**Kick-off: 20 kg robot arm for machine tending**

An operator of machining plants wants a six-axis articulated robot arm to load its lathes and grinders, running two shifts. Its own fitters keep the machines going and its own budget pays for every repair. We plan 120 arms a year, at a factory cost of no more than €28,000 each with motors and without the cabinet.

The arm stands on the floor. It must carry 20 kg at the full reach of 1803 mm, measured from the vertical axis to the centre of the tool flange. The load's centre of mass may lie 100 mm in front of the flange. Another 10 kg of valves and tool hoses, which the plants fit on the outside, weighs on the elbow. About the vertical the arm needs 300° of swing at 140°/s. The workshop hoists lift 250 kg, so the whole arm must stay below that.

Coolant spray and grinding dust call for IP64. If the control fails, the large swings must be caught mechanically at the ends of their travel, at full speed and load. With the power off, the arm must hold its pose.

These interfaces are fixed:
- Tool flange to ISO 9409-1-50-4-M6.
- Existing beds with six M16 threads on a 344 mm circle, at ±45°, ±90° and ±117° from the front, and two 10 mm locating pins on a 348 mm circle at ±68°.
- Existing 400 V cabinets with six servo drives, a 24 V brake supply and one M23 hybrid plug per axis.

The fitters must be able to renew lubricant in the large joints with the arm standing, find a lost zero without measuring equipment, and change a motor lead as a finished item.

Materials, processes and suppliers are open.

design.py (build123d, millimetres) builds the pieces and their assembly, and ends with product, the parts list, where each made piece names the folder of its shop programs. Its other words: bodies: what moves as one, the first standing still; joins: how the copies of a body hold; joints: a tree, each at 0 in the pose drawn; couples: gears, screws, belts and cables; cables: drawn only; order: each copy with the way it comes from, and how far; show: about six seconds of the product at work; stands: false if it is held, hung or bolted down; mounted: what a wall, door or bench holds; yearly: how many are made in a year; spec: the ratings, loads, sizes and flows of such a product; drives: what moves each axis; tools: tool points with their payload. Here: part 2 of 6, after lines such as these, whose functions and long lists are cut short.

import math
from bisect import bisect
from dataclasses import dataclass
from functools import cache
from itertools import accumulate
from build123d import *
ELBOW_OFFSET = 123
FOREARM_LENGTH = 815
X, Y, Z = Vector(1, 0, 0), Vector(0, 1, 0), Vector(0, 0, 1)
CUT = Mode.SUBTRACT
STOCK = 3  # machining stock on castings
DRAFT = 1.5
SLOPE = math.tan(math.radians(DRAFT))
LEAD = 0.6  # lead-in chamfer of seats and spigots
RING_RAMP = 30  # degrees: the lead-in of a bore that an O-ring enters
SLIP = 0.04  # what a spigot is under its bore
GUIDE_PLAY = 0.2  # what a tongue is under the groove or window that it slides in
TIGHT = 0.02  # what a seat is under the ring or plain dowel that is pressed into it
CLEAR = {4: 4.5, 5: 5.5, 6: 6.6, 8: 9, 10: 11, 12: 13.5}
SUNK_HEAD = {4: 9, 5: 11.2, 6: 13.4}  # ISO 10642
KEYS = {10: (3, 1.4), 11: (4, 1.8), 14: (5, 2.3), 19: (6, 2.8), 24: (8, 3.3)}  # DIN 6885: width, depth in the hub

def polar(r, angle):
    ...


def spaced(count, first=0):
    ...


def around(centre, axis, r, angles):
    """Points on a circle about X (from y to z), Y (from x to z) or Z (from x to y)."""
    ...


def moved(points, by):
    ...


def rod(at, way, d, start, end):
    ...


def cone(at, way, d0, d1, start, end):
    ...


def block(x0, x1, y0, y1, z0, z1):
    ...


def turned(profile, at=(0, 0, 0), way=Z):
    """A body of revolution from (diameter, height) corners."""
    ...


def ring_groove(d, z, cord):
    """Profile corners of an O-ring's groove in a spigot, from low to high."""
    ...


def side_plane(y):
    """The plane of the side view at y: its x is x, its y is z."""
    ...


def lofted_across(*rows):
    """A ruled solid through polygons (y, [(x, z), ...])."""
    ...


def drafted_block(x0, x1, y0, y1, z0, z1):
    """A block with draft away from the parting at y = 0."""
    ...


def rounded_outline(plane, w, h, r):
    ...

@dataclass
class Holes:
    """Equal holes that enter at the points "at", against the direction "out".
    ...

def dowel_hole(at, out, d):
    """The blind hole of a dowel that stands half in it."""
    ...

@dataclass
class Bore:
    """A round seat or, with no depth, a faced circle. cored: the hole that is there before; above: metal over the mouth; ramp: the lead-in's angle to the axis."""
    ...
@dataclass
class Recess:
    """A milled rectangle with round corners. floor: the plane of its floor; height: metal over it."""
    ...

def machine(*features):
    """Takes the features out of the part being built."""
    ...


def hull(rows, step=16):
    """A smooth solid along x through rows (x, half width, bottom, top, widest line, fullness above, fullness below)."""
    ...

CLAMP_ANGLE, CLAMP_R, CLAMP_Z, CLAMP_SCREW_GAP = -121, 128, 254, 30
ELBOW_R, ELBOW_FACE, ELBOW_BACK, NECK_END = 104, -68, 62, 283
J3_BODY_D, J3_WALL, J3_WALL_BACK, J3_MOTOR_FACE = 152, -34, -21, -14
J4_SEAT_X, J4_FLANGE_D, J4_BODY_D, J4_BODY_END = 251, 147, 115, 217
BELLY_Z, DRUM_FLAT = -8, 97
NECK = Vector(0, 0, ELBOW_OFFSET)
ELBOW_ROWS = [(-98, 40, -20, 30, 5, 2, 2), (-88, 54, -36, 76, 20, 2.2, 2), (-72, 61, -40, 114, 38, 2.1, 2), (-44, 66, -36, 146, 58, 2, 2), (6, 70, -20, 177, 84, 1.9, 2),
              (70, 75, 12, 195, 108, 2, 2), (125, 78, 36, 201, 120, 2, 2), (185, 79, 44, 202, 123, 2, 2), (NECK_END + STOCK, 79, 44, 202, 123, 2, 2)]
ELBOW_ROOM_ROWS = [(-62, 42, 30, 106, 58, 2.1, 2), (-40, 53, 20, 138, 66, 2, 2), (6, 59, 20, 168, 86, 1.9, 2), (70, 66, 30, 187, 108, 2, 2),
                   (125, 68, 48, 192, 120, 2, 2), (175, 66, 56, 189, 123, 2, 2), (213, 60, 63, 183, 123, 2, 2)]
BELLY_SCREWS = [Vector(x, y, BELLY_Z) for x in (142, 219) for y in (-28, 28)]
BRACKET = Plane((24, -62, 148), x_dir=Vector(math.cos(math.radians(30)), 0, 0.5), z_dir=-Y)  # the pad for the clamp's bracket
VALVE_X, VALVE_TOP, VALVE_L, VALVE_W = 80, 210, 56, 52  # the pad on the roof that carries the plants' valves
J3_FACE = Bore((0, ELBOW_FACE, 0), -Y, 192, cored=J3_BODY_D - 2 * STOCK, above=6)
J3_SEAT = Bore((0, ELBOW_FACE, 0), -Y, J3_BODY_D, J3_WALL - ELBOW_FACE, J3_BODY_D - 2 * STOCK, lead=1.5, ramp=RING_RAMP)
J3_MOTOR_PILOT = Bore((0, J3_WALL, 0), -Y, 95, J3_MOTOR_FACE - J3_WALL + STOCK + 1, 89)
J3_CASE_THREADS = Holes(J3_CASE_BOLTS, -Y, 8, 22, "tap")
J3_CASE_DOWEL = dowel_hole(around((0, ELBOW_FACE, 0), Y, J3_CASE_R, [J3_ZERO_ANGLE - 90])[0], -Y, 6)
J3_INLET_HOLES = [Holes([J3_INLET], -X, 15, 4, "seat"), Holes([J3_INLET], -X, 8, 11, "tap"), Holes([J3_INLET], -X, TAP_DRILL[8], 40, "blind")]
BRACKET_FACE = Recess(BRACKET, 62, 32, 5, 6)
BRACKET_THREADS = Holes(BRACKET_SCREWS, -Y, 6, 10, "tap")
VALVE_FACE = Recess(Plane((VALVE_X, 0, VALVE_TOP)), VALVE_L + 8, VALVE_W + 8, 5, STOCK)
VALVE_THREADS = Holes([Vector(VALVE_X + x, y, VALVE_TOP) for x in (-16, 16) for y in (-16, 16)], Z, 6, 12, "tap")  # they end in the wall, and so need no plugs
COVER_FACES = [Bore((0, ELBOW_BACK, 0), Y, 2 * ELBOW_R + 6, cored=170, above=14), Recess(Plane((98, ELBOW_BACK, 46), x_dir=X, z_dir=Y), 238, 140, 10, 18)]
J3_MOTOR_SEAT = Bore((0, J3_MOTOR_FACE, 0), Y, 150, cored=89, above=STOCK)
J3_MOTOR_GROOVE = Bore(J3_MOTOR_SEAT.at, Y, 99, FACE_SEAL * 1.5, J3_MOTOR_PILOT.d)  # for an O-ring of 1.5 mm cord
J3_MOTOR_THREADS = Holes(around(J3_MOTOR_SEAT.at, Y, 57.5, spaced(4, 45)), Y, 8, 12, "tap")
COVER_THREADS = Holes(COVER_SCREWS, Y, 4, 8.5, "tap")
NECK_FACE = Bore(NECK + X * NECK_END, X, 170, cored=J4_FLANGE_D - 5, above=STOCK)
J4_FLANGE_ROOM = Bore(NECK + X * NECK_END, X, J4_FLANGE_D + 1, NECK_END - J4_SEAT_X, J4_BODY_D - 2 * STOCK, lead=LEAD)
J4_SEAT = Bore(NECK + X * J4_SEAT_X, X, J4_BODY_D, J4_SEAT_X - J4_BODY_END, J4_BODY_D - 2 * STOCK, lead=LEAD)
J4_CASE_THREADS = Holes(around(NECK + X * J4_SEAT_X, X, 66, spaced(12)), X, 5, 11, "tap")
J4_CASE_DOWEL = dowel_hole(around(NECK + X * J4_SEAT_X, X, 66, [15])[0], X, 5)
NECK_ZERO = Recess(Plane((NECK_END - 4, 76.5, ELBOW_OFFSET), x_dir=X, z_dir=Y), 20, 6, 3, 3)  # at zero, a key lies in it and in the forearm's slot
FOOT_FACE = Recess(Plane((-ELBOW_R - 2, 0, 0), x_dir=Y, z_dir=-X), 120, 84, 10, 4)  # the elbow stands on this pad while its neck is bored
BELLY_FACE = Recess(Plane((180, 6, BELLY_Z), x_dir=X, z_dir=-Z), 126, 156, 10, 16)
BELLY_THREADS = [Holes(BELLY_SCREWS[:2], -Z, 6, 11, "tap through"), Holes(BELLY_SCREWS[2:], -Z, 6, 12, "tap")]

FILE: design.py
@cache
def elbow_skin():
    with BuildPart() as web:
        for way, depth in ((-Y, -ELBOW_FACE + 2), (Y, ELBOW_BACK + STOCK)):
            with BuildSketch(side_plane(0)):
                with BuildLine():
                    r = ELBOW_R + 1.5
                    ThreePointArc(polar(r, 80), polar(r, 230), polar(r, -24))
                    ThreePointArc(polar(r, -24), (152, 32), (240, 80))
                    Polyline((240, 80), (240, 116), polar(r, 80))
                make_face()
            extrude(amount=depth, dir=way, taper=DRAFT)
        fillet(web.edges().group_by(Axis.Y)[0], 9)
        # Flats on the drum: in front on its far half, below on its near half.
        front = lambda y: (y, [(DRUM_FLAT + SLOPE * (ELBOW_BACK - y), -60), (140, -60), (140, BELLY_Z), (DRUM_FLAT + SLOPE * (ELBOW_BACK - y), BELLY_Z)])
        below = lambda y: (y, [(-60, -120), (60, -120), (60, -98.5 - SLOPE * y), (-60, -98.5 - SLOPE * y)])
        add([lofted_across(front(0), front(70)), lofted_across(below(0), below(-75))], mode=CUT)
    with BuildPart() as skin:
        add(hull(ELBOW_ROWS, 12))
        add(web.part, clean=False)
        # Housing of the J4 drive.
        belly = lambda y, front: (y, [(95, BELLY_Z - 5 + SLOPE * abs(y)), (front, BELLY_Z - 5 + SLOPE * abs(y)), (front - 14, 70), (95, 70)])
        add(lofted_across(belly(-52, 214), belly(-38, 229), belly(0, 230.5), belly(50, 228.5), belly(ELBOW_BACK + STOCK - 0.5, 218)), clean=False)
        add(drafted_block(-ELBOW_R - 2 - STOCK, -90, -22, 48, -27, 27), clean=False)
        # Pad for the valves.
        add(drafted_block(VALVE_X - VALVE_L / 2, VALVE_X + VALVE_L / 2, -VALVE_W / 2, VALVE_W / 2, 150, VALVE_TOP + STOCK), clean=False)
        # Pad for the clamp's bracket, and two lugs on the neck.
        with BuildSketch(BRACKET.offset(-50)):
            SlotOverall(54, 25)
        extrude(amount=52, taper=DRAFT)
        for x in (124, 238):
            lug = lambda y, less: (y, [(x + less, 190), (x + 46, 190), (x + 46, 201.5 - less), (x + 12, 210 - less), (x + less, 210 - less)])
            add(lofted_across(*(lug(y, less) for y, less in ((-13, 3), (-12, 1.2), (-10, 0.25), (0, 0), (10, 0.25), (12, 1.2), (13, 3)))), clean=False)
        # Three-cornered hollow in the near side, and a notch above and below the neck.
        with BuildPart() as hollow:
            with BuildSketch(side_plane(-90)) as outline:
                with BuildLine():
                    ThreePointArc(polar(110, -2), (156, 58), (226, 105))
                    Line((226, 105), polar(110, 72))
                    ThreePointArc(polar(110, 72), polar(110, 36), polar(110, -2))
                make_face()
                fillet(outline.vertices(), 5)
            extrude(amount=-46, taper=DRAFT)
            split(bisect_by=Plane((0, -45, 42), z_dir=(0, -1, -0.45)), keep=Keep.TOP)
            fillet([e for e in hollow.edges() if e.bounding_box().min.Y > -89], 3)
        add(hollow.part, mode=CUT, clean=False)
        for x, y0, z0, z1 in ((228, -24, 188, 215), (232, -42, 70, 40)):
            def notch(y, wide, z):
                """Its rear wall sweeps back in a round nose."""
                return Wire([Edge.make_tangent_arc((x - wide + 4, y, z), -X, (x - wide - 22, y, z1)),
                             *Wire.make_polygon([(x - wide - 22, y, z1), (x + wide + 3, y, z1), (x + wide, y, z), (x - wide + 4, y, z)], close=False).edges()])
            add(Solid.make_loft([notch(y0, 12, z0), notch(-80, 17, z0 + math.copysign(2, z0 - z1))], ruled=True), mode=CUT, clean=False)
    return skin.part


@cache
def elbow_room():
    with BuildPart() as room:
        add(hull(ELBOW_ROOM_ROWS, 14))
        add(block(-100, 210, 48, 100, 0, 126), mode=CUT)
        add(lofted_across((-100, [(-120, -20), (230, -20), (230, 118), (-120, 118)]), (-64, [(-120, -20), (230, -20), (230, 104), (-120, 104)]),
                          (-36, [(-120, -20), (230, -20), (230, 44), (-120, 44)])), mode=CUT)
        # Room of the J4 motor, and the openings for the carrier plate and the cover.
        with BuildSketch(Plane.XY.offset(3)):
            with Locations((120, 9.5)):
                RectangleRounded(160, 93, 6)
            with Locations((190, 16)):
                RectangleRounded(47, 74, 8)
        extrude(amount=100)
        with BuildSketch(Plane((181, 6, BELLY_Z - 6))):
            RectangleRounded(56, 74, 8)
        extrude(amount=20)
        with BuildSketch(side_plane(ELBOW_BACK + 20)):
            with Locations((105, 53)):
                RectangleRounded(168, 98, 6)
        extrude(amount=42)
        add(cone((0, 0, 0), Y, 196, 176, ELBOW_FACE - 30, J3_WALL), mode=CUT)
        add(cone((0, 0, 0), Y, 176, 160, J3_WALL, J3_WALL_BACK), mode=CUT)
        add(rod((0, 0, 0), Y, 178, J3_WALL_BACK, ELBOW_BACK + 20))
        # The J3 motor stands on a ring with lobes for its screws.
        for at, d in [((0, 0, 0), 110), *(((p.X, 0, p.Z), 22) for p in J3_MOTOR_THREADS.at)]:
            add(cone(at, Y, d + 1, d, J3_WALL_BACK - 1, J3_MOTOR_FACE + STOCK), mode=CUT)
        bore = J3_BODY_D - 2 * STOCK
        add(turned([(0, -80), (bore, -80), (bore, J3_WALL - STOCK - 3), (bore - 6, J3_WALL - STOCK), (89, J3_WALL - STOCK), (89, 0), (0, 0)], way=Y))
        add(turned([(0, 205), (J4_BODY_D - 6, 205), (J4_BODY_D - 6, J4_SEAT_X + STOCK), (J4_FLANGE_D - 5, J4_SEAT_X + STOCK), (J4_FLANGE_D - 5, 290), (0, 290)], NECK, X))
    return room.part


def make_elbow():
    with BuildPart() as elbow:
        add(elbow_skin(), clean=False)
        add(elbow_room(), mode=CUT, clean=False)
        machine(J3_FACE, J3_SEAT, J3_MOTOR_PILOT, J3_CASE_THREADS, J3_CASE_DOWEL, *J3_INLET_HOLES, BRACKET_FACE, BRACKET_THREADS, VALVE_FACE, VALVE_THREADS, *COVER_FACES, J3_MOTOR_SEAT, J3_MOTOR_GROOVE, J3_MOTOR_THREADS, COVER_THREADS,
                FOOT_FACE, NECK_FACE, J4_FLANGE_ROOM, J4_SEAT, J4_CASE_THREADS, J4_CASE_DOWEL, NECK_ZERO, BELLY_FACE, *BELLY_THREADS)
    return elbow.part


# ---------------------------------------------------------------- Forearm
ROOT_X, ROOT_SEAT, ROOT_PILOT, ROOT_BOLT_R = 286, 296, 90, 68
FORK_GAP, FORK_FACE, FORK_D, FORK_OPENING = 52, 111, 124, 102
NEAR, FAR = -1, 1
J5_SEAT_Y, J5_BODY_D, J5_CASE_R, TRUNNION_FLOOR, TRUNNION_LIP = -60, 82, 45.5, 71, 66
FORK_SEATS = ((NEAR, -J5_SEAT_Y, J5_BODY_D), (FAR, TRUNNION_FLOOR, TRUNNION_LIP))  # side, distance of the mouth's floor from the fork's middle, narrowest bore
WRIST_MOTOR_Z, WRIST_MOTOR_FACES = 34, {NEAR: 58, FAR: 63}  # the belts and pulleys keep 5 from the cored walls
BELT_PITCH, WRIST_PULLEY_TEETH, J5_BELT, J6_BELT = 5, 24, 710, 475  # HTD 5M
J5_MOTOR_X, J6_MOTOR_X = (FOREARM_LENGTH - math.sqrt(((belt - BELT_PITCH * WRIST_PULLEY_TEETH) / 2) ** 2 - WRIST_MOTOR_Z ** 2) for belt in (J5_BELT, J6_BELT))
FORK = Vector(FOREARM_LENGTH, 0, 0)
FOREARM_ROWS = [(ROOT_X - STOCK, 78, -78, 78, 0, 2, 2), (350, 78, -78, 78, 0, 2, 2), (385, 83, -76, 82, 0, 2.6, 2.2), (420, 88, -71, 88, 0, 3.9, 2.6), (460, 91, -65, 92, 0, 5.4, 3),
                (520, 92.5, -60, 94, 0, 6.4, 3.5), (600, 93.5, -57, 94, 0, 6.4, 3.6), (650, 99, -56, 95, 0, 6.4, 3.5), (700, 108, -56, 100, 0, 7, 3.8), (745, 109, -58, 99, 0, 7, 4.4),
                (790, 107, -61, 94, 0, 6.5, 6.5), (822, 104, -57, 86, 5, 6.5, 6.5), (842, 102, -30, 81, 15, 7.5, 5), (853, 99, 0, 72, 30, 7.5, 5)]
FOREARM_ROOM_ROWS = [(300, 42, -42, 42, 0, 2, 2), (325, 50, -50, 50, 0, 2, 2), (365, 55, -58, 60, 0, 2, 2), (405, 65, -62, 74, 0, 2.5, 2.2), (440, 82, -60, 82, 0, 4, 2.8), (470, 85.5, -57, 85, 0, 5.2, 3.1),
                     (520, 86.5, -53, 86.5, 0, 6, 3.5), (600, 87, -50, 86.5, 0, 6, 3.5), (680, 90, -48, 87, 0, 6, 4), (745, 97, -49, 88, 0, 5.6, 4.6), (800, 97, -44, 77, 0, 5, 5.2)]
HATCH_TILT, HATCH_W, HATCH_H, HATCH_T = 8, 164, 118, 4
HATCH = Plane((500, 0, -63), x_dir=Vector(math.cos(math.radians(HATCH_TILT)), 0, math.sin(math.radians(HATCH_TILT))),
              z_dir=Vector(math.sin(math.radians(HATCH_TILT)), 0, -math.cos(math.radians(HATCH_TILT))))
HATCH_OPENING = (154, 92)
HATCH_SCREWS = [(u, v) for u in (-73, 73) for v in (-52, 52)]
TAB_U, TAB_HALF, HATCH_FRAME = 65, 19, 7  # a tab at the front of the opening carries the cable tray
COVER_ANGLES, COVER_SCREW_R = (30, 66, 150, 210, 246, 330), 55.5
ROOT_ANGLES = spaced(10, 18)
ROOT_BOLTS = around((ROOT_X, 0, 0), X, ROOT_BOLT_R, ROOT_ANGLES)
# Each wrist motor hangs from a slide on top of the forearm. The slide lies on a milled seat, its tongue runs in a milled window, and a screw in a lug draws it back
SLIDE_Z, SLIDE_WALL, SLIDE_L, SLIDE_W, SLIDE_T, SLIDE_TRAVEL = 94, 10, 98, 46, 10, 4
TONGUE_L, TONGUE_W, TONGUE_Y, DRAW_LUG = 44, 20, 30, (-64, -54)  # the tongue lies so far behind the motor's flange; the lug's faces from the slide's middle
SLIDES = {side: Vector(x, side * (WRIST_MOTOR_FACES[side] - TONGUE_Y), SLIDE_Z) for x, side in ((J5_MOTOR_X, NEAR), (J6_MOTOR_X, FAR))}
SLIDE_SCREWS = [Vector(x, y, 0) for x in (-36, 36) for y in (-14, 14)]
# To take its belt, the J5 motor is pushed inward in its window, which leaves 13 behind its pulley. The J6 motor's pulley lies behind a lid
SLIDE_SHIFTS = {NEAR: 8, FAR: 0}
BELT_LID = Plane((J6_MOTOR_X - 3, 98, WRIST_MOTOR_Z), x_dir=X, z_dir=Y)
BELT_LID_W, BELT_LID_H, BELT_LID_T, BELT_WINDOW_W, BELT_WINDOW_R = 64, 76, 2, 50, 12
BELT_LID_SCREWS = [(u, v) for u in (-20, 20) for v in (-32, 32)]


def radial(angle, r, x=0):
    """The plane that faces outward from the forearm's axis at that angle and radius."""
    out = Vector(0, *polar(1, angle))
    return Plane(X * x + out * r, x_dir=X, z_dir=out)


ROOT_FACE = Bore((ROOT_X, 0, 0), -X, 170, cored=ROOT_PILOT - 2 * STOCK, above=STOCK)
ROOT_BORE = Bore((ROOT_X, 0, 0), -X, ROOT_PILOT, 8, ROOT_PILOT - 2 * STOCK, lead=LEAD)
ROOT_HOLES = Holes(ROOT_BOLTS, -X, CLEAR[6], ROOT_SEAT - ROOT_X + 2)
ROOT_SEATS = [Recess(radial(angle, 61, ROOT_SEAT + 5), 10, 15, 3, 19) for angle in ROOT_ANGLES]
ROOT_DOWEL = dowel_hole((ROOT_X, -ROOT_BOLT_R, 0), -X, 6)
ROOT_ZERO = Recess(Plane((ROOT_X + 4, NECK_ZERO.floor.origin.Y, 0), x_dir=X, z_dir=Y), 20, 6, 3, 3)
FORK_FACES = [Bore(FORK + Y * side * FORK_FACE, Y * side, FORK_D + 4, cored=FORK_OPENING - 2 * STOCK, above=STOCK) for side in (-1, 1)]
FORK_MOUTHS = [Bore(FORK + Y * side * FORK_FACE, Y * side, FORK_OPENING, FORK_FACE - deep, inner - 2 * STOCK, lead=0.8, ramp=RING_RAMP) for side, deep, inner in FORK_SEATS]
J5_SEAT = Bore(FORK + Y * J5_SEAT_Y, -Y, J5_BODY_D, -J5_SEAT_Y - FORK_GAP + 1, J5_BODY_D - 2 * STOCK, lead=LEAD)
J5_CASE_THREADS = Holes(around(FORK + Y * J5_SEAT_Y, Y, J5_CASE_R, spaced(8)), -Y, 4, -J5_SEAT_Y - FORK_GAP, "tap through")
J5_CASE_DOWEL = Holes(around(FORK + Y * J5_SEAT_Y, Y, J5_CASE_R, [22.5]), -Y, 4 - TIGHT, -J5_SEAT_Y - FORK_GAP, "ream through")  # reamed under size, as no floor holds the dowel
# In the far arm: the trunnion's bearing floats in an H7 seat, and its seal stops on a lip
TRUNNION_SEAT = Bore(FORK + Y * TRUNNION_FLOOR, Y, 78, 10.5, TRUNNION_LIP - 2 * STOCK, lead=LEAD)
TRUNNION_SEAL_SEAT = Bore(TRUNNION_SEAT.at - Y * TRUNNION_SEAT.depth, Y, 72, 7, TRUNNION_SEAT.cored, lead=LEAD)
TRUNNION_WAY = Bore(TRUNNION_SEAL_SEAT.at - Y * TRUNNION_SEAL_SEAT.depth, Y, TRUNNION_LIP, 2.5, TRUNNION_SEAT.cored)
J5_ZEROS = Holes([FORK + (6, y, -62) for y in (-104, -81, -73)], -Z, 4, 6, "ream")  # a gauge pinned in these meets the wrist's two holes at zero
FORK_THREADS = [Holes(around(FORK + Y * side * FORK_FACE, Y, COVER_SCREW_R, [-side * a for a in COVER_ANGLES]), Y * side, 4, 8, "tap") for side in (-1, 1)]
PAD_THREADS = [Holes([Vector(x, side * 94.5, 15) for x in (521, 561)], Y * side, 5, 9, "tap through") for side in (-1, 1)]
HATCH_FACE = Recess(HATCH, HATCH_W + 8, HATCH_H + 8, 10, 6)
HATCH_THREADS = Holes([HATCH.from_local_coords(p) for p in HATCH_SCREWS], HATCH.z_dir, 4, 9.5, "tap")
FORK_PLUGS = [Vector(758, side * 70, -55) for side in (-1, 1)]
ROOT_PLUGS = [Vector(402, side * 26, -69) for side in (-1, 1)]
PLUG_SEATS = [Holes(at, -Z, 15, 6, "seat") for at in (FORK_PLUGS, ROOT_PLUGS)]
PLUG_SINKS = Holes(FORK_PLUGS + ROOT_PLUGS, -Z, SUNK_HEAD[6], 0, "sink")
PLUG_HOLES = Holes(FORK_PLUGS + ROOT_PLUGS, -Z, 6, 12, "tap through")  # drains
VENT_D, VENT_H, VENT_TILT = 16, 8, 20  # a vent plug in the front wall of each scoop lets the links breathe
VENTS = [Holes([Vector(693, side * 83, -33)], Vector(*polar(1, 180 - side * VENT_TILT)), 10, 12, "tap through") for side in (NEAR, FAR)]
TAB_HOLES = Holes([HATCH.from_local_coords((TAB_U + 7, v)) for v in (-10, 10)], HATCH.z_dir, CLEAR[5], HATCH_FRAME + 1)
TAB_SINKS = Holes(TAB_HOLES.at, HATCH.z_dir, SUNK_HEAD[5], 0, "sink")
BELT_LID_FACE = Recess(BELT_LID, BELT_LID_W + 8, BELT_LID_H + 16, 10, 8)
BELT_WINDOW = Recess(BELT_LID.offset(-11), BELT_WINDOW_W, BELT_WINDOW_W, BELT_WINDOW_R, 11)
BELT_LID_THREADS = Holes([BELT_LID.from_local_coords(p) for p in BELT_LID_SCREWS], Y, 4, 13.5, "tap through")
SLIDE_SEATS = [Recess(Plane(p + X * (x0 + x1) / 2), x1 - x0, SLIDE_W + 24, 10, 12) for p in SLIDES.values() for x0, x1 in ((DRAW_LUG[1], SLIDE_L / 2 + 10), (DRAW_LUG[0] - 26, DRAW_LUG[0]))]
SLIDE_WINDOWS = [Recess(Plane(p - Z * (SLIDE_WALL + 1) - Y * side * SLIDE_SHIFTS[side] / 2), TONGUE_L + 2 * SLIDE_TRAVEL, TONGUE_W + SLIDE_SHIFTS[side], 5, SLIDE_WALL + 1)
                 for side, p in SLIDES.items()]
SLIDE_THREADS = Holes([p + offset for p in SLIDES.values() for offset in SLIDE_SCREWS], Z, 5, SLIDE_WALL, "tap through")
DRAW_NOTCHES = [Recess(Plane(p + (sum(DRAW_LUG) / 2, 0, 2)), 20, 6, 3, 10) for p in SLIDES.values()]


def fork_boss(side, more=0):
    return cone(FORK, Y * side, FORK_D + 3.6 + 2 * more, FORK_D - 2 + 2 * more, 0, FORK_FACE + STOCK)


@cache
def fork_gap(more=0):
    """The room between the fork's arms; its crotch falls back above and below to let the wrist tilt."""
    crotch = [(900, -110), (690 - more, -110), (722 - more, -56), (754 - more, -22), (754 - more, 22), (722 - more, 60), (706 - more, 130), (900, 130)]
    with BuildPart() as gap:
        with BuildSketch(side_plane(0)):
            Polygon(*crotch[::-1], align=None)
        extrude(amount=FORK_GAP + more, both=True)
        fillet([e for e in gap.edges() if abs(e.center().Y) > FORK_GAP - 1 and e.center().X < 760], 8)
        # Above the bosses, the arms end in slanted ears.
        with BuildPart():
            valley = lambda x, z: Wire.make_polygon([(x, side * y, height - more) for side in (1, -1) for y, height in ((FORK_GAP - 4, z), (118, z + 28), (118, 150))[::side]])
            add(Solid.make_loft([valley(745, 106), valley(880, 35)], ruled=True))
            add([fork_boss(side, 0.1 - more) for side in (-1, 1)], mode=CUT)
    return gap.part


def scoop(side, more=0):
    """The hollow behind each fork arm, deepest at its front wall."""
    with BuildPart() as hollow:
        with BuildSketch(Plane((697, side * 103, -40))):
            Ellipse(82 + more, 30 + more)
            split(bisect_by=Plane.XZ)
        revolve(axis=Axis((697, side * 103, -40), X))
        split(bisect_by=Plane((697 + more, side * 80, 0), z_dir=(1, -side * 0.05, 0)), keep=Keep.BOTTOM)
        if not more:  # the vent's boss stands out from that wall
            vent = VENTS[side == FAR]
            with BuildSketch(Plane(vent.at[0], x_dir=Z, z_dir=-vent.out)):
                Circle(VENT_D / 2 + 1)
            extrude(amount=10, taper=-VENT_TILT - 5, mode=CUT)
    return hollow.part


def dish(side):
    centre = Vector(712, side * 180.5, 16)
    with BuildPart() as hollow:
        with BuildSketch(Plane(centre)):
            Ellipse(140, 75)
            split(bisect_by=Plane.XZ)
        revolve(axis=Axis(centre, X))
    return hollow.part.rotate(Axis(centre, X), 90)


@cache
def root_pockets():
    def nose(angle, r, start, end, half):
        plane = radial(angle, r)
        at = lambda u, v: plane.from_local_coords((u, v))
        return Wire([Edge.make_line(at(start, half), at(start, -half)), Edge.make_line(at(start, -half), at(end - half, -half)),
                     Edge.make_three_point_arc(at(end - half, -half), at(end, 0), at(end - half, half)), Edge.make_line(at(end - half, half), at(start, half))])
    return [Solid.make_loft([nose(angle, 60.5, ROOT_SEAT + 1.5, 326, 7), nose(angle, 82, ROOT_SEAT + 1, 368, 14)], ruled=True) for angle in ROOT_ANGLES]


@cache
def forearm_skin():
    with BuildPart() as skin:
        add(hull(FOREARM_ROWS, 14))
        for side in (-1, 1):  # draft on the root's stock
            split(bisect_by=Plane((ROOT_X - STOCK, 0, 0), z_dir=(1, side * 0.019, 0)))
        # Pads and lugs for the motors' slides, and a swelling over the J6 motor's pulley
        for side, (x, y, z) in SLIDES.items():
            add(drafted_block(x + DRAW_LUG[0], x + SLIDE_L / 2 + 7, *sorted((0, y + side * (SLIDE_W / 2 + 2))), z - 8, z + STOCK + 1), clean=False)
            add(drafted_block(x + DRAW_LUG[0] - STOCK, x + DRAW_LUG[1] + STOCK, *sorted((0, y + side * 12)), z - 6, z + 12), clean=False)
        with BuildSketch(BELT_LID.offset(-18)):
            RectangleRounded(BELT_LID_W + 10, BELT_LID_H + 10, 12)
        extrude(amount=18 + STOCK, taper=12)
        for side in (-1, 1):
            add(fork_boss(side), clean=False)
            with BuildSketch(Plane((541, side * 80, 15), x_dir=X, z_dir=Y * side)):
                RectangleRounded(69, 35, 10)
            extrude(amount=14.5, taper=6)
            add(scoop(side), mode=CUT, clean=False)
            # Four scallops in each side, and a shallow dish behind the cover.
            add(dish(side), mode=CUT, clean=False)
            for x, y, z0, z1, d0, d1 in ((397, 99, 7, 90, 44, 60), (397, 99, -12, -70, 44, 70), (681, 117, 44, -20, 44, 34), (681, 117, 69, 105, 42, 62)):
                way = Z * math.copysign(1, z1 - z0)
                wedge = cone((x, side * y, z0), way, d0, d1, -3, abs(z1 - z0))
                add(wedge.split(Plane((x, side * (y - 22), z0), z_dir=way + Y * side * 0.08)), mode=CUT, clean=False)
        seat = lambda v: [HATCH.from_local_coords((u, v, w)) for u, w in ((-84 + SLOPE * abs(v), 4 - SLOPE * abs(v)), (84 - SLOPE * abs(v), 4 - SLOPE * abs(v)), (84 - SLOPE * abs(v), -30), (-84 + SLOPE * abs(v), -30))]
        add(Solid.make_loft([Wire.make_polygon(seat(v)) for v in (-60, 0, 60)], ruled=True), clean=False)
    return skin.part

@cache
def forearm_room():
    with BuildPart() as room:
        add(hull(FOREARM_ROOM_ROWS, 18))
        add(Solid.extrude(Face(rounded_outline(Plane((J6_MOTOR_X, 70, WRIST_MOTOR_Z), x_dir=X, z_dir=Y), 56, 50, 18)), Y * 21.5), clean=False)
        # Walls round the fork's gap and the hollows; frame and bosses for the hatch; bosses for the drains and the motors' slides.
        walls = [fork_gap(7.5), scoop(-1, 5), scoop(1, 5), Solid.extrude(Face(rounded_outline(HATCH.offset(12), HATCH_W + 22, HATCH_H + 14, 12)), HATCH.z_dir * -(12 + HATCH_FRAME)),
                 [rod(p, -HATCH.z_dir, 16, -10, 16) for p in HATCH_THREADS.at], [rod(p, Z, 20, -10, 11) for p in PLUG_HOLES.at],
                 [Solid.extrude(Face(rounded_outline(Plane(p - Z * SLIDE_WALL), SLIDE_L - 10, SLIDE_W + 2, 8)), Z * 15) for p in SLIDES.values()],
                 # Rings that carry the J5 reducer, the trunnion's bearing and the covers.
                 [rod(FORK, Y * side, 110, FORK_GAP, floor + 2) for side, floor, _ in FORK_SEATS], [rod(FORK, Y * side, FORK_D, 94, 120) for side in (-1, 1)]]
        for wall in walls:
            add(wall, mode=CUT, clean=False)
        add(Solid.extrude(Face(rounded_outline(HATCH.offset(6), *HATCH_OPENING, 8)), HATCH.z_dir * -40), clean=False)
        with BuildSketch(HATCH.offset(-HATCH_FRAME)):
            with Locations((TAB_U, 0)):
                RectangleRounded(30, 2 * TAB_HALF, 6, align=(Align.MIN, Align.CENTER))
        extrude(amount=HATCH_FRAME + 7, mode=CUT)
        add(rod((0, 0, 0), X, ROOT_PILOT - 2 * STOCK - 1, ROOT_X - STOCK - 1, 310), clean=False)
        add([turned([(0, FORK_GAP - 1), (bore - 6, FORK_GAP - 1), (bore - 6, floor + 2), (FORK_OPENING - 6, floor + 2), (FORK_OPENING - 6, FORK_FACE + 4), (0, FORK_FACE + 4)], FORK, Y * side)
             for side, floor, bore in FORK_SEATS], clean=False)
    return room.part


def make_forearm():
    with BuildPart() as forearm:
        add(forearm_skin(), clean=False)
        for hollow in (fork_gap(), root_pockets(), forearm_room()):
            add(hollow, mode=CUT, clean=False)
        machine(ROOT_FACE, ROOT_BORE, ROOT_HOLES, *ROOT_SEATS, ROOT_DOWEL, ROOT_ZERO, *FORK_FACES, *FORK_MOUTHS, J5_SEAT, J5_CASE_THREADS, J5_CASE_DOWEL,
                TRUNNION_SEAT, TRUNNION_SEAL_SEAT, TRUNNION_WAY, J5_ZEROS, *FORK_THREADS, *PAD_THREADS,
                HATCH_FACE, HATCH_THREADS, TAB_HOLES, TAB_SINKS, *PLUG_SEATS, PLUG_SINKS, PLUG_HOLES, *SLIDE_SEATS, *SLIDE_WINDOWS, SLIDE_THREADS, *DRAW_NOTCHES,
                BELT_LID_FACE, BELT_WINDOW, BELT_LID_THREADS, *VENTS)
    return forearm.part


# ---------------------------------------------------------------- Gears and pulleys
J1_MODULE, J1_GEAR_TEETH, J1_PINION_TEETH = 1.5, 90, 30
SUN_TEETH, CRANK_TEETH, RING_PINS = 18, 54, 40
BACKLASH = 0.08
GEAR_Z, GEAR_W, GEAR_BORE, GEAR_HUB, GEAR_SHOULDER = 238, 16, 68, 80.02, 86
GEAR_SHOULDER_H, GEAR_H = 24, 34
GEAR_SEATS = Holes(around((0, 0, 8), Z, 55, spaced(6)), Z, 10, GEAR_W - 8, "seat")  # the screws pass outside the bearing, which is pressed on first
GEAR_HOLES = Holes(GEAR_SEATS.at, Z, CLEAR[5], 8)
J1_PINION_W, J1_PINION_H, J1_PINION_HUB, J1_SHAFT = 18, 48, 39, 24
J1_PINION_SET = Holes([Vector(-J1_PINION_HUB / 2, 0, 36)], -X, 6, 9, "tap through")
# module, motor shaft, its depth in the hub, hub's diameter and length, neck's diameter, where the teeth start and end, end screw
HUB_BEVEL = 3  # room for the hob to run out
HUB_PLAY = 1.1  # what a hub is under the bore of its reducer, in which it turns without touching
J2_PINION = dict(module=1.25, shaft=24, depth=45, hub=37, hub_length=49, neck=18.8, start=66, end=78, screw=8)
J3_PINION = dict(module=1.0, shaft=19, depth=35, hub=30, hub_length=38, neck=15, start=54, end=64, screw=6)
CHIP_ROOM = 8  # under a blind keyway
SHAFT_SHOULDER = 5  # how far a pinion stands off its motor's flange
BELT_W, BELT_LAND = 9, 0.572
GROOVE_R, GROOVE_DEPTH, GROOVE_FLARE, GROOVE_TIP = 1.6, 2.2, 6, 0.48  # ISO 13050 H5M: root radius, depth, flank angle, tip radius
PULLEY_W, RIM_T, RIM_SPIGOT = 10, 1.5, 3
WRIST_PULLEY = dict(teeth=WRIST_PULLEY_TEETH, shaft=11, hub=22, hub_length=5, rim=42, screw=4)
# The pulleys on the wrist motors have no outer rim, so that a belt slips on from the side; the pulleys in the fork guide it on that side.
MOTOR_PULLEY, MOTOR_PULLEY_W, MOTOR_PULLEY_Z = {**WRIST_PULLEY, "hub_length": 8}, 10.5, 3
MOTOR_PULLEY_SET = Holes([Vector(-MOTOR_PULLEY["hub"] / 2, 0, MOTOR_PULLEY["hub_length"] / 2)], -X, 4, 6.5, "tap through")
# J5's pulley is a bell over the neck of the input cap, so that the belt pulls midway between the two bearings in it.
J5_PULLEY = dict(shaft=10, bell=27, bell_depth=17.5, hub=33, length=29.5)
J4_MOTOR_PULLEY = dict(teeth=30, shaft=14, hub=28, hub_length=18, rim=52, screw=5)
J4_PULLEY_TEETH, J4_PULLEY_W, J4_PULLEY_BORE, J4_INPUT_D, J4_BELT = 40, 18, 36, 54, 320
J4_PULLEY_HUB, J4_PULLEY_HUB_L = 57.5, 5
J4_PULLEY_PILOT = Bore((0, 0, 0), -Z, J4_INPUT_D, 2, lead=0.3)
J4_PULLEY_HOLES = Holes(around((0, 0, J4_PULLEY_W), Z, 22.5, spaced(6)), Z, CLEAR[4], J4_PULLEY_W - 2)


def flank(module, teeth, backlash, count=5):
    """Points (radius, half the tooth's angle) up an involute flank of 20 degrees."""
    pitch_r = module * teeth / 2
    base, root, tip = pitch_r * math.cos(math.radians(20)), pitch_r - 1.25 * module, pitch_r + module
    unrolled = lambda r: math.tan(a := math.acos(min(base / r, 1))) - a
    half = lambda r: math.degrees((math.pi * module / 2 - backlash) / (2 * pitch_r) + unrolled(pitch_r) - unrolled(r))
    low = max(base, root + 0.25 * module)
    return [(root, half(low) + math.degrees(0.17 * module / root))] + [(r, half(r)) for r in (low + (tip - low) * (k / (count - 1)) ** 1.3 for k in range(count))]


def toothed(module, teeth, z0, z1):
    """A spur gear with a tooth on +x."""
    side, edges = flank(module, teeth, BACKLASH), []
    for turn in spaced(teeth):
        up, down = ([Vector(*polar(r, turn + way * a), z0) for r, a in side] for way in (-1, 1))
        after = Vector(*polar(side[0][0], turn + 360 / teeth - side[0][1]), z0)
        edges += [Edge.make_line(*up[:2]), Edge.make_three_point_arc(up[1], up[3], up[5]), Edge.make_line(up[5], down[5]),
                  Edge.make_three_point_arc(down[5], down[3], down[1]), Edge.make_line(down[1], down[0]), Edge.make_line(down[0], after)]
    return Solid.extrude(Face(Wire(edges)), Z * (z1 - z0))


def keyway(shaft, z0, z1):
    w, deep = KEYS[shaft]
    return block(0, shaft / 2 + deep, -w / 2, w / 2, z0, z1)


def make_centre_gear():
    with BuildPart() as gear:
        add(toothed(J1_MODULE, J1_GEAR_TEETH, 0, GEAR_W))
        add(turned([(0, 1), (GEAR_SHOULDER, 1), (GEAR_SHOULDER, GEAR_SHOULDER_H), (GEAR_HUB, GEAR_SHOULDER_H), (GEAR_HUB, GEAR_H - LEAD), (GEAR_HUB - 2 * LEAD, GEAR_H), (0, GEAR_H)]))
        machine(Bore((0, 0, 0), -Z, GEAR_BORE, GEAR_H + 1, lead=LEAD), GEAR_SEATS, GEAR_HOLES)
    return gear.part


def make_j1_pinion():
    with BuildPart() as pinion:
        add(toothed(J1_MODULE, J1_PINION_TEETH, 0, J1_PINION_W))
        add(rod((0, 0, 0), Z, J1_PINION_HUB, 1, J1_PINION_H))
        machine(Bore((0, 0, J1_PINION_H), Z, J1_SHAFT, J1_PINION_H + 1, lead=LEAD), J1_PINION_SET)
        add(keyway(J1_SHAFT, -1, J1_PINION_H + 1), mode=CUT)
    return pinion.part


def input_pinion(module, shaft, depth, hub, hub_length, neck, start, end, screw):
    """The sun gear of a cycloidal reducer's first stage; a screw through it draws it onto the motor's shaft."""
    with BuildPart() as pinion:
        add(turned([(0, 0), (hub, 0), (hub, hub_length - HUB_BEVEL), (hub - 2 * HUB_BEVEL, hub_length), (neck, hub_length), (neck, start + 1), (0, start + 1)]))
        add(toothed(module, SUN_TEETH, start, end))
        machine(Bore((0, 0, 0), -Z, shaft, depth + 0.5, lead=LEAD), Holes([Z * end], Z, CLEAR[screw], end))
        add(keyway(shaft, -1, depth - CHIP_ROOM), mode=CUT)
    return pinion.part


def make_j2_pinion():
    return input_pinion(**J2_PINION)


def make_j3_pinion():
    return input_pinion(**J3_PINION)


def pulley_d(teeth):
    return teeth * BELT_PITCH / math.pi - 2 * BELT_LAND


@cache
def pulley_section(teeth):
    """An HTD 5M pulley with a groove on +x."""
    r, (back, half), (out, more) = pulley_d(teeth) / 2, polar(GROOVE_R, 90 + GROOVE_FLARE), polar(2, GROOVE_FLARE)
    with BuildSketch() as wheel:
        Circle(r)
        with PolarLocations(r - GROOVE_DEPTH + GROOVE_R, teeth):
            Circle(GROOVE_R, mode=CUT)
            Polygon((back, half), (back, -half), (back + out, -half - more), (back + out, half + more), align=None, mode=CUT)
        fillet([v for v in wheel.vertices() if math.hypot(v.X, v.Y) > r - 0.01], GROOVE_TIP)
    return wheel.face()


def grooved(teeth, z0, z1):
    return Solid.extrude(pulley_section(teeth).moved(Pos(0, 0, z0)), Z * (z1 - z0))


def keyed_pulley(teeth, shaft, hub, hub_length, rim, screw, width=PULLEY_W):
    top = hub_length + RIM_T + width
    with BuildPart() as pulley:
        add(turned([(0, 0), (hub, 0), (hub, hub_length), (rim, hub_length), (rim, hub_length + RIM_T), (0, hub_length + RIM_T)]))
        add(grooved(teeth, hub_length + RIM_T, top))
        machine(Bore((0, 0, 0), -Z, shaft, top + 1, lead=LEAD))
        add(keyway(shaft, -1, top + 1), mode=CUT)
    return pulley.part


def pulley_rim(teeth, shaft, hub, hub_length, rim, screw):
    """The pulley's second rim, which is also the washer of its end screw."""
    spigot = shaft - 0.1
    with BuildPart() as washer:
        add(turned([(0, -RIM_SPIGOT), (spigot - 0.6, -RIM_SPIGOT), (spigot, 0.3 - RIM_SPIGOT), (spigot, 0), (rim, 0), (rim, RIM_T), (0, RIM_T)]))
        machine(Holes([Z * RIM_T], Z, CLEAR[screw], 5), Holes([Z * RIM_T], Z, SUNK_HEAD[screw], 0, "sink"))
    return washer.part


def make_wrist_pulley():
    return keyed_pulley(**WRIST_PULLEY)


def make_wrist_pulley_rim():
    return pulley_rim(**WRIST_PULLEY)


def make_wrist_motor_pulley():
    with BuildPart() as pulley:
        add(keyed_pulley(**MOTOR_PULLEY, width=MOTOR_PULLEY_W))
        machine(MOTOR_PULLEY_SET)
    return pulley.part


def make_j5_pulley():
    shaft, bell, bell_depth, hub, length = J5_PULLEY.values()
    rim = WRIST_PULLEY["rim"]
    with BuildPart() as pulley:
        add(grooved(WRIST_PULLEY_TEETH, 0, PULLEY_W))
        add(turned([(0, PULLEY_W), (rim, PULLEY_W), (rim, PULLEY_W + RIM_T), (hub, PULLEY_W + RIM_T), (hub, length), (0, length)]))
        machine(Bore((0, 0, 0), -Z, bell, bell_depth), Bore((0, 0, bell_depth), -Z, shaft, length, lead=0.3))
        add(keyway(shaft, bell_depth - 1, length + 1), mode=CUT)
    return pulley.part


def make_j4_motor_pulley():
    return keyed_pulley(**J4_MOTOR_PULLEY)


def make_j4_pulley_rim():
    return pulley_rim(**J4_MOTOR_PULLEY)


def make_j4_pulley():
    with BuildPart() as pulley:
        add(rod((0, 0, 0), Z, J4_PULLEY_HUB, 0, J4_PULLEY_HUB_L))
        add(grooved(J4_PULLEY_TEETH, J4_PULLEY_HUB_L, J4_PULLEY_W))
        machine(J4_PULLEY_PILOT, Bore((0, 0, 0), -Z, J4_PULLEY_BORE, J4_PULLEY_W + 1), J4_PULLEY_HOLES)
    return pulley.part


# ---------------------------------------------------------------- Turned pieces
TUBE_Z, TUBE_D, TUBE_BORE, TUBE_FLANGE, TUBE_FLANGE_T, TUBE_L = 146, 60 - SLIP, 52, 88, 6, 168.5  # it ends just under the harness plate
TUBE_PROFILE = [(TUBE_FLANGE, 0), (TUBE_FLANGE, TUBE_FLANGE_T), (TUBE_D, TUBE_FLANGE_T), (TUBE_D, TUBE_L - 2.5), (TUBE_D - 2, TUBE_L)]
TUBE_MOUTHS = [Bore((0, 0, 0), -Z, TUBE_BORE, 6, lead=3, ramp=RING_RAMP), Bore((0, 0, TUBE_L), Z, TUBE_BORE, 6, lead=1.2)]  # they spare the cables
TUBE_RING = 20  # where its O-ring lies
TUBE_HOLES = Holes(around((0, 0, 0), Z, 37, spaced(4, 45)), -Z, CLEAR[5], TUBE_FLANGE_T)
BUSH_D, BUSH_H, BUSH_BORE, BUSH_FLANGE, BUSH_FLANGE_T = 39, 16, 16, 44, 2  # its flange is caught under the dress plate
BUSH_PROFILE = [(BUSH_FLANGE - 0.3, 0), (BUSH_FLANGE - 0.3, BUSH_FLANGE_T), (BUSH_D - 0.2, BUSH_FLANGE_T), (BUSH_D - 0.2, BUSH_H - LEAD), (BUSH_D - 0.2 - 2 * LEAD, BUSH_H)]
BUSH_CUP = Bore((0, 0, BUSH_H), Z, 30, 3)
PLATE_X, PLATE_D, PLATE_T, J4_OUTPUT_D = 274, 146, 12, 97  # the dark ring between elbow and forearm
PLATE_SPIGOT = ROOT_PILOT - 2 * SLIP
PLATE_PROFILE = [(PLATE_D, 0), (PLATE_D, PLATE_T), (PLATE_SPIGOT, PLATE_T), (PLATE_SPIGOT, PLATE_T + 4 - LEAD), (PLATE_SPIGOT - 2 * LEAD, PLATE_T + 4)]
PLATE_BORES = [Bore((0, 0, 0), -Z, J4_OUTPUT_D, 2, lead=LEAD), Bore((0, 0, 2), -Z, 56, 3), Bore((0, 0, 5), -Z, 34.2, PLATE_T)]
PLATE_HOLES = Holes(around((0, 0, PLATE_T + 4), Z, 36, spaced(12)), Z, CLEAR[5], PLATE_T + 2)
PLATE_THREADS = Holes(around((0, 0, PLATE_T), Z, ROOT_BOLT_R, ROOT_ANGLES), Z, 6, PLATE_T, "tap through")
PLATE_DOWELS = [Holes(around((0, 0, PLATE_T + 4), Z, 36, [15]), Z, 5, PLATE_T + 2, "ream through"), dowel_hole((-ROOT_BOLT_R, 0, PLATE_T), Z, 6)]  # to the reducer, to the forearm
SLEEVE_BORE = 30  # a wrist plug passes it beside the other lead
SLEEVE_PROFILE = [(33, -82), (34, -81), (34, 0), (55.6, 0), (55.6, 3), (34, 3), (34, 15), (33, 16)]
COVER_D, COVER_T, COVER_SPIGOT, COVER_SPIGOT_L = 120, 3.5, FORK_OPENING - 0.1, 7
COVER_PROFILE = [(COVER_SPIGOT - 2 * LEAD, -COVER_SPIGOT_L), (COVER_SPIGOT, LEAD - COVER_SPIGOT_L), (COVER_SPIGOT, 0), (COVER_D, 0), (COVER_D, COVER_T - 0.5), (COVER_D - 1, COVER_T)]
COVER_HOLLOW = Bore((0, 0, -COVER_SPIGOT_L), -Z, 92, COVER_SPIGOT_L - 0.5)
COVER_GROOVE = (FORK_OPENING - 3.1, -5.15, -2.5)  # for an O-ring of 2 mm cord
COVER_HOLES = Holes(around((0, 0, COVER_T), Z, COVER_SCREW_R, COVER_ANGLES), Z, CLEAR[4], COVER_T)
COVER_JACKS = Holes(around((0, 0, COVER_T), Z, 56, (3, 120, 180, 284)), Z, 3, COVER_T, "tap through")  # for jacking screws
WRIST_HALF, WRIST_FRONT, WRIST_BEVEL, TRUNNION_PILOT = 37, 68, 3, 42
TRUNNION_TRACK, TRUNNION_TOP = 58, TRUNNION_FLOOR + 2  # the seal's track is smaller than the bearing's seat, which passes over it
SEAL_TRACK, SMALL_SEAL_D, SMALL_SEAL_W = 11.96, 22, 5  # the shaft seals of the J5 input and the cross shaft run on hardened and ground tracks
TRUNNION_END, CROSS_BEARINGS = 29, (36, 55)
TRUNNION_PROFILE = [(TRUNNION_PILOT - SLIP - 2 * LEAD, TRUNNION_END), (TRUNNION_PILOT - SLIP, TRUNNION_END + LEAD), (TRUNNION_PILOT - SLIP, WRIST_HALF), (TRUNNION_TRACK - 2, WRIST_HALF), (TRUNNION_TRACK, 40),
                    (TRUNNION_TRACK, TRUNNION_FLOOR - 11), (60.01, TRUNNION_FLOOR - 9.5), (60.01, TRUNNION_FLOOR), (65, TRUNNION_FLOOR), (65, TRUNNION_TOP)]  # k5
TRUNNION_BORES = [Bore((0, 0, TRUNNION_TOP), Z, 28, TRUNNION_TOP - CROSS_BEARINGS[0], lead=LEAD), Bore((0, 0, CROSS_BEARINGS[0]), Z, 24, 1), Bore((0, 0, CROSS_BEARINGS[0] - 1), Z, 19, 2),
                  Bore((0, 0, TRUNNION_END), -Z, SMALL_SEAL_D, SMALL_SEAL_W, lead=LEAD)]  # the bearings' seat, a relief, and the seal's lip and seat
CIRCLIP_GROOVE = (29.4, 63, 64.3)  # DIN 472 28 x 1.2
TRUNNION_BOLT_R = 25
TRUNNION_SEATS = Holes(around((0, 0, 64), Z, TRUNNION_BOLT_R, spaced(6, 30)), Z, 7.5, TRUNNION_TOP - 64, "seat")
TRUNNION_HOLES = Holes(TRUNNION_SEATS.at, Z, CLEAR[4], 64 - WRIST_HALF)
TRUNNION_DOWEL = Holes([Vector(-TRUNNION_BOLT_R, 0, TRUNNION_TOP)], Z, 4, TRUNNION_TOP - WRIST_HALF, "ream through")
PULLEY_Y = {side: face + MOTOR_PULLEY_Z + MOTOR_PULLEY["hub_length"] - WRIST_PULLEY["hub_length"] for side, face in WRIST_MOTOR_FACES.items()}  # where the pulleys in the fork seat
PULLEY_SHAFT = 13
CROSS_END = PULLEY_Y[FAR] + PULLEY_SHAFT
CROSS_PROFILE = [(9.2, 12), (9.98, 12.4), (9.98, 28), (11.2, 28), (SEAL_TRACK, 29), (SEAL_TRACK, CROSS_BEARINGS[0] - 1), (12.01, CROSS_BEARINGS[0] - 0.5), (12.01, CROSS_BEARINGS[0] + 8),
                 (15, CROSS_BEARINGS[0] + 8), (15, CROSS_BEARINGS[1]), (12.01, CROSS_BEARINGS[1]), (12.01, PULLEY_Y[FAR] - 1), (10.98, PULLEY_Y[FAR] - 0.5), (10.98, CROSS_END - 0.4), (10.2, CROSS_END)]
SPACER_D, SPACER_BORE, SPACER_L = 17, 12.1, PULLEY_Y[FAR] - CROSS_BEARINGS[1] - 8  # between the outer bearing and the pulley
CROSS_KEYS = [(10, 20, 10), (11, PULLEY_Y[FAR] + PULLEY_SHAFT / 2, 10)]  # shaft, middle and length of each key


def keyseat(d, z, length):
    return Recess(Plane((d / 2 - KEYS[d][0] * 0.6, 0, z), x_dir=Z, z_dir=X), length, KEYS[d][0], KEYS[d][0] / 2, 3)


CROSS_KEYWAYS = [keyseat(*key) for key in CROSS_KEYS]
CROSS_THREAD = Holes([Z * CROSS_END], Z, 4, 9, "tap")
# The J5 input: a cap on the reducer's case holds a seal and two 6800 bearings, whose shaft carries the wave generator. Heights count from the case's seat
J5_FLANGE_T, J5_CASE_BORE, WAVE_FACE, WAVE_PILOT, WAVE_RECESS = 6, 64, 0.9, 40, 4
J5_TEETH_Z = PULLEY_Y[NEAR] + J5_SEAT_Y + WRIST_PULLEY["hub_length"] + RIM_T
INPUT_BEARING, INPUT_SPACER = (10, 19, 5), (10.1, 13, 5)  # bore, outside, width
INPUT_BEARINGS = [J5_TEETH_Z + (PULLEY_W - INPUT_BEARING[2]) / 2 + side * (INPUT_BEARING[2] + INPUT_SPACER[2]) / 2 for side in (-1, 1)]
CAP_D, CAP_FOOT, CAP_FACE, CAP_NECK, CAP_TOP = 83, 1.5, 10, 25, 25.5
CAP_PROFILE = [(J5_CASE_BORE - SLIP - 2 * LEAD, CAP_FOOT), (J5_CASE_BORE - SLIP, CAP_FOOT + LEAD), (J5_CASE_BORE - SLIP, J5_FLANGE_T), (CAP_D, J5_FLANGE_T), (CAP_D, CAP_FACE), (CAP_NECK, CAP_FACE), (CAP_NECK, CAP_TOP)]
CAP_BORES = [Bore((0, 0, CAP_TOP), Z, INPUT_BEARING[1], CAP_TOP - INPUT_BEARINGS[0], lead=0.3), Bore((0, 0, INPUT_BEARINGS[0]), Z, 16.5, 2), Bore((0, 0, CAP_FOOT), -Z, SMALL_SEAL_D, SMALL_SEAL_W, lead=LEAD)]
CAP_GROOVE = (20, INPUT_BEARINGS[1] + INPUT_BEARING[2], INPUT_BEARINGS[1] + INPUT_BEARING[2] + 1.1)  # DIN 472 19 x 1
SNAP_RING_BORE = 16.6  # the ring in that groove is of flat wire, without lugs, and so clears the turning spacer
CAP_HOLES = Holes(around((0, 0, CAP_FACE), Z, 36, spaced(4, 22.5)), Z, CLEAR[4], CAP_FACE - J5_FLANGE_T)
CAP_SINKS = Holes(CAP_HOLES.at, Z, SUNK_HEAD[4], 0, "sink")
CAP_PORTS = Holes(around((0, 0, CAP_FACE), Z, 27, spaced(2, 90)), Z, 5, CAP_FACE - CAP_FOOT, "tap through")  # filler and drain of the reducer's oil, behind the wrist's cover
INPUT_END = J5_TEETH_Z + J5_PULLEY["length"] - 0.5
INPUT_PROFILE = [(WAVE_PILOT - SLIP - 0.6, WAVE_FACE - WAVE_RECESS), (WAVE_PILOT - SLIP, WAVE_FACE - WAVE_RECESS + 0.3), (WAVE_PILOT - SLIP, WAVE_FACE), (SEAL_TRACK, WAVE_FACE), (SEAL_TRACK, INPUT_BEARINGS[0] - 0.6),
                 (11.5, INPUT_BEARINGS[0]), (10.01, INPUT_BEARINGS[0]), (10.01, CAP_GROOVE[1]), (9.98, CAP_GROOVE[1] + 0.5), (9.98, INPUT_END - 0.4), (9.2, INPUT_END)]
INPUT_HOLES = Holes(around((0, 0, WAVE_FACE), Z, 14, spaced(4, 45)), Z, CLEAR[4], WAVE_RECESS)
INPUT_SINKS = Holes(INPUT_HOLES.at, Z, SUNK_HEAD[4], 0, "sink")
INPUT_KEY = (J5_PULLEY["shaft"], INPUT_END - 6, 10)
INPUT_KEYWAY, INPUT_THREAD = keyseat(*INPUT_KEY), Holes([Z * INPUT_END], Z, 4, 10, "tap")


def shaft_of(profile, bore=0):
    return turned([(bore, profile[0][1]), *profile, (bore, profile[-1][1])])


def make_cable_tube():
    with BuildPart() as tube:
        add(shaft_of([*TUBE_PROFILE[:3], *ring_groove(TUBE_D + SLIP, TUBE_RING, 2), *TUBE_PROFILE[3:]], TUBE_BORE))
        machine(*TUBE_MOUTHS, TUBE_HOLES)
    return tube.part


def make_hose_bush():
    with BuildPart() as bush:
        add(shaft_of(BUSH_PROFILE, BUSH_BORE))
        machine(BUSH_CUP)
    return bush.part


def make_j4_output_plate():
    with BuildPart() as plate:
        add(shaft_of(PLATE_PROFILE))
        machine(*PLATE_BORES, PLATE_HOLES, PLATE_THREADS, *PLATE_DOWELS)
    return plate.part


def make_cable_sleeve():
    with BuildPart() as sleeve:
        add(shaft_of(SLEEVE_PROFILE, SLEEVE_BORE))
    return sleeve.part


def make_wrist_cover():
    d, low, high = COVER_GROOVE
    with BuildPart() as cover:
        add(shaft_of(COVER_PROFILE))
        add(turned([(d, low), (COVER_D, low), (COVER_D, high), (d, high)]), mode=CUT)
        machine(COVER_HOLLOW, COVER_HOLES, COVER_JACKS)
    return cover.part


def make_trunnion():
    with BuildPart() as trunnion:
        add(shaft_of(TRUNNION_PROFILE))
        add(rod((0, 0, 0), Z, *CIRCLIP_GROOVE), mode=CUT)
        machine(*TRUNNION_BORES, TRUNNION_SEATS, TRUNNION_HOLES, TRUNNION_DOWEL)
    return trunnion.part


def make_cross_shaft():
    with BuildPart() as shaft:
        add(shaft_of(CROSS_PROFILE))
        machine(*CROSS_KEYWAYS, CROSS_THREAD)
    return shaft.part


def make_j5_input_cap():
    with BuildPart() as cap:
        add(shaft_of(CAP_PROFILE))
        add(rod((0, 0, 0), Z, *CAP_GROOVE), mode=CUT)
        machine(*CAP_BORES, CAP_HOLES, CAP_SINKS, CAP_PORTS)
    return cap.part


def make_j5_input_shaft():
    with BuildPart() as shaft:
        add(shaft_of(INPUT_PROFILE))
        machine(INPUT_HOLES, INPUT_SINKS, INPUT_KEYWAY, INPUT_THREAD)
    return shaft.part


def make_input_spacer():
    bore, outside, length = INPUT_SPACER
    with BuildPart() as spacer:
        add(shaft_of([(outside, 0), (outside, length)], bore))
    return spacer.part


def make_pulley_spacer():
    with BuildPart() as spacer:
        add(shaft_of([(SPACER_D, 0), (SPACER_D, SPACER_L)], SPACER_BORE))
    return spacer.part


# ---------------------------------------------------------------- Milled pieces
def clipped_square(half, corner):
    return [(half, corner - half), (half, half - corner), (half - corner, half), (corner - half, half), (-half, half - corner), (-half, corner - half), (corner - half, -half), (half - corner, -half)]


DRESS_T, DRESS_OUTLINE = 12, clipped_square(56, 5)
DRESS_BORES = [Bore((0, 0, DRESS_T), Z, 95, 4), Bore((0, 0, DRESS_T - 4), Z, BUSH_D, DRESS_T - 3), Bore((0, 0, 0), -Z, BUSH_FLANGE, BUSH_FLANGE_T, BUSH_D)]
DRESS_SEATS = Holes(around((0, 0, 3), Z, 36, spaced(4, 45)), Z, 11, 5, "seat")
DRESS_HOLES = Holes(DRESS_SEATS.at, Z, CLEAR[6], 3)
DRESS_CORNERS = Holes([Vector(x, y, DRESS_T) for x in (-46, 46) for y in (-46, 46)], Z, 8, DRESS_T, "tap through")
STAND_W, STAND_H = 50, 70
STAND_OUTLINE = [(-40, 0), (13, 0), (13, STAND_H), (-13, STAND_H), (-13, 48), (-26, 34), (-40, 14)]  # x and z
STAND_SEATS = Holes([Vector(-25, y, 12) for y in (-13, 13)], Z, 11, 32, "seat")
STAND_HOLES = Holes(STAND_SEATS.at, Z, CLEAR[6], 12)
STAND_TOP_THREADS = Holes([Vector(0, y, STAND_H) for y in (-CLAMP_SCREW_GAP / 2, CLAMP_SCREW_GAP / 2)], Z, 5, 10, "tap")
# The J4 motor's plate slides sideways in a groove of the carrier. That draws the belt tight, 1 to 5.5; its two screws are tightened from outside
J4_MOTOR_X, J4_MOTOR_Y, J4_PLATE_T, J4_PLATE_Z = 174, 13, 9, 4
J4_FOOT_L, J4_FOOT_HALF, J4_FOOT_T, J4_PLATE_SCREWS, J4_SCREW_X = 26, 24, 10, (-11, 11), 17
J4_CENTRES = 72.06  # set by the belt
J4_MOTOR_Z = ELBOW_OFFSET - math.sqrt(J4_CENTRES ** 2 - J4_MOTOR_Y ** 2)
CARRIER_T, CARRIER_X, CARRIER_HALF, CARRIER_FRONT, CARRIER_LIP = 22, 170, 52, 229, 3
CARRIER_BOSS = Recess(Plane((J4_MOTOR_X + J4_FOOT_L / 2, J4_MOTOR_Y - 1, BELLY_Z)), J4_FOOT_L + 10, 54, 4, J4_PLATE_Z + CARRIER_LIP - BELLY_Z)
CARRIER_GROOVE = Recess(Plane((J4_MOTOR_X + J4_FOOT_L / 2, J4_MOTOR_Y - 1, J4_PLATE_Z)), J4_FOOT_L + GUIDE_PLAY, 76, 8, CARRIER_LIP)
CARRIER_RECESSES = [Bore((CARRIER_X + 2, 0, BELLY_Z - CARRIER_T + above), -Z, d, 1.5) for d, above in ((96, 0), (80, 1.5))]
CARRIER_SEATS = Holes(moved(BELLY_SCREWS, Z * -15), -Z, 11, 7, "seat")
CARRIER_HOLES = Holes(CARRIER_SEATS.at, -Z, CLEAR[6], 15)
CARRIER_SLOT_SEAT = Recess(Plane((J4_MOTOR_X + J4_SCREW_X, J4_MOTOR_Y, J4_PLATE_Z - 24), x_dir=X, z_dir=-Z), 13, 44, 6.5, 10)
CARRIER_SLOTS = [Recess(Plane((J4_MOTOR_X + J4_SCREW_X, J4_MOTOR_Y + y, J4_PLATE_Z + 0.5), x_dir=X, z_dir=-Z), 7, 7 + 2 * SLIDE_TRAVEL, 3.5, 24.5) for y in J4_PLATE_SCREWS]
J4_PLATE_FOOT = J4_PLATE_Z - J4_MOTOR_Z

J4_PLATE_OUTLINE = [(-J4_FOOT_HALF, J4_PLATE_FOOT), (J4_FOOT_HALF, J4_PLATE_FOOT), (43, -42), (43, 40), (39, 44), (-39, 44), (-43, 40), (-43, -42)]
J4_PLATE_BORE = Bore((0, 0, 0), -Z, 80, J4_FOOT_L + 1, lead=LEAD)
J4_PLATE_THREADS = Holes(around((0, 0, 0), Z, 50, spaced(4, 45)), -Z, 6, J4_PLATE_T, "tap through")
J4_PLATE_FOOT_THREADS = Holes([Vector(x, J4_PLATE_FOOT, J4_SCREW_X) for x in J4_PLATE_SCREWS], -Y, 6, J4_FOOT_T, "tap through")
# A wrist motor's bracket takes the tongue of its slide in a groove, so that only milled faces lie between motor and forearm
HANGER_HALF, HANGER_T, HANGER_REACH, HANGER_TOP, HANGER_LOW, HANGER_BEVEL, HANGER_LIP = 36, 9, 44, 45, -36, 5, 1.5
HANGER_OUTLINE = [(HANGER_LOW, 0), (HANGER_TOP - HANGER_T, 0), (HANGER_TOP - HANGER_T, -HANGER_REACH), (HANGER_TOP, -HANGER_REACH), (HANGER_TOP, HANGER_T - HANGER_BEVEL),
                  (HANGER_TOP - HANGER_BEVEL, HANGER_T), (HANGER_LOW, HANGER_T)]  # y and z
HANGER_BORE = Bore((0, 0, 0), -Z, 60, HANGER_T + 1, lead=LEAD)
HANGER_THREADS = Holes(around((0, 0, 0), Z, 37.5, spaced(4, 45)), -Z, 5, HANGER_T, "tap through")
HANGER_GROOVE = Recess(Plane((0, HANGER_TOP - HANGER_LIP, -TONGUE_Y), x_dir=X, z_dir=Y), 2 * HANGER_HALF + 24, TONGUE_W, 8, HANGER_LIP)
TONGUE_H, TONGUE_SCREWS = SLIDE_Z - WRIST_MOTOR_Z - HANGER_TOP + HANGER_LIP, (-12, 12)
HANGER_TOP_THREADS = Holes([HANGER_GROOVE.floor.origin + X * x for x in TONGUE_SCREWS], Y, 6, HANGER_T - HANGER_LIP, "tap through")
TONGUE = Recess(Plane((0, 0, 0), x_dir=X, z_dir=-Z), TONGUE_L, TONGUE_W - GUIDE_PLAY, 5, TONGUE_H)
SLIDE_SINK = 6  # the heads of its screws lie flush
TONGUE_SEATS = Holes([Vector(x, 0, SLIDE_T - SLIDE_SINK) for x in TONGUE_SCREWS], Z, 11, SLIDE_SINK, "seat")
TONGUE_HOLES = Holes(TONGUE_SEATS.at, Z, CLEAR[6], SLIDE_T - SLIDE_SINK + TONGUE_H)
SLIDE_SLOTS = [Recess(Plane(p - Z * 0.5), CLEAR[5] + 2 * SLIDE_TRAVEL, CLEAR[5], CLEAR[5] / 2, SLIDE_T + 0.5) for p in SLIDE_SCREWS]
SLOT_SEATS = [Recess(Plane(p + Z * (SLIDE_T - SLIDE_SINK)), 11 + 2 * SLIDE_TRAVEL, 11, 5.5, SLIDE_SINK) for p in SLIDE_SCREWS]
DRAW_THREAD = Holes([Vector(-SLIDE_L / 2, 0, SLIDE_T / 2)], -X, 5, 15, "tap")
# The cables of J1 to J6 and the earth leads: their diameters.
CABLE_D = (14, 14, 14, 9, 9, 9, 3.8)
BAR_T, BAR_L, BAR_H, BAR_LANE, BAR_PINCH, BAR_SCREW_Y = 16, 54, 17, 8.5, 0.6, 21.5  # it presses the two wrist leads, in rubber liners, onto the cable tray
LINER_D, LINER_L = 14, 20
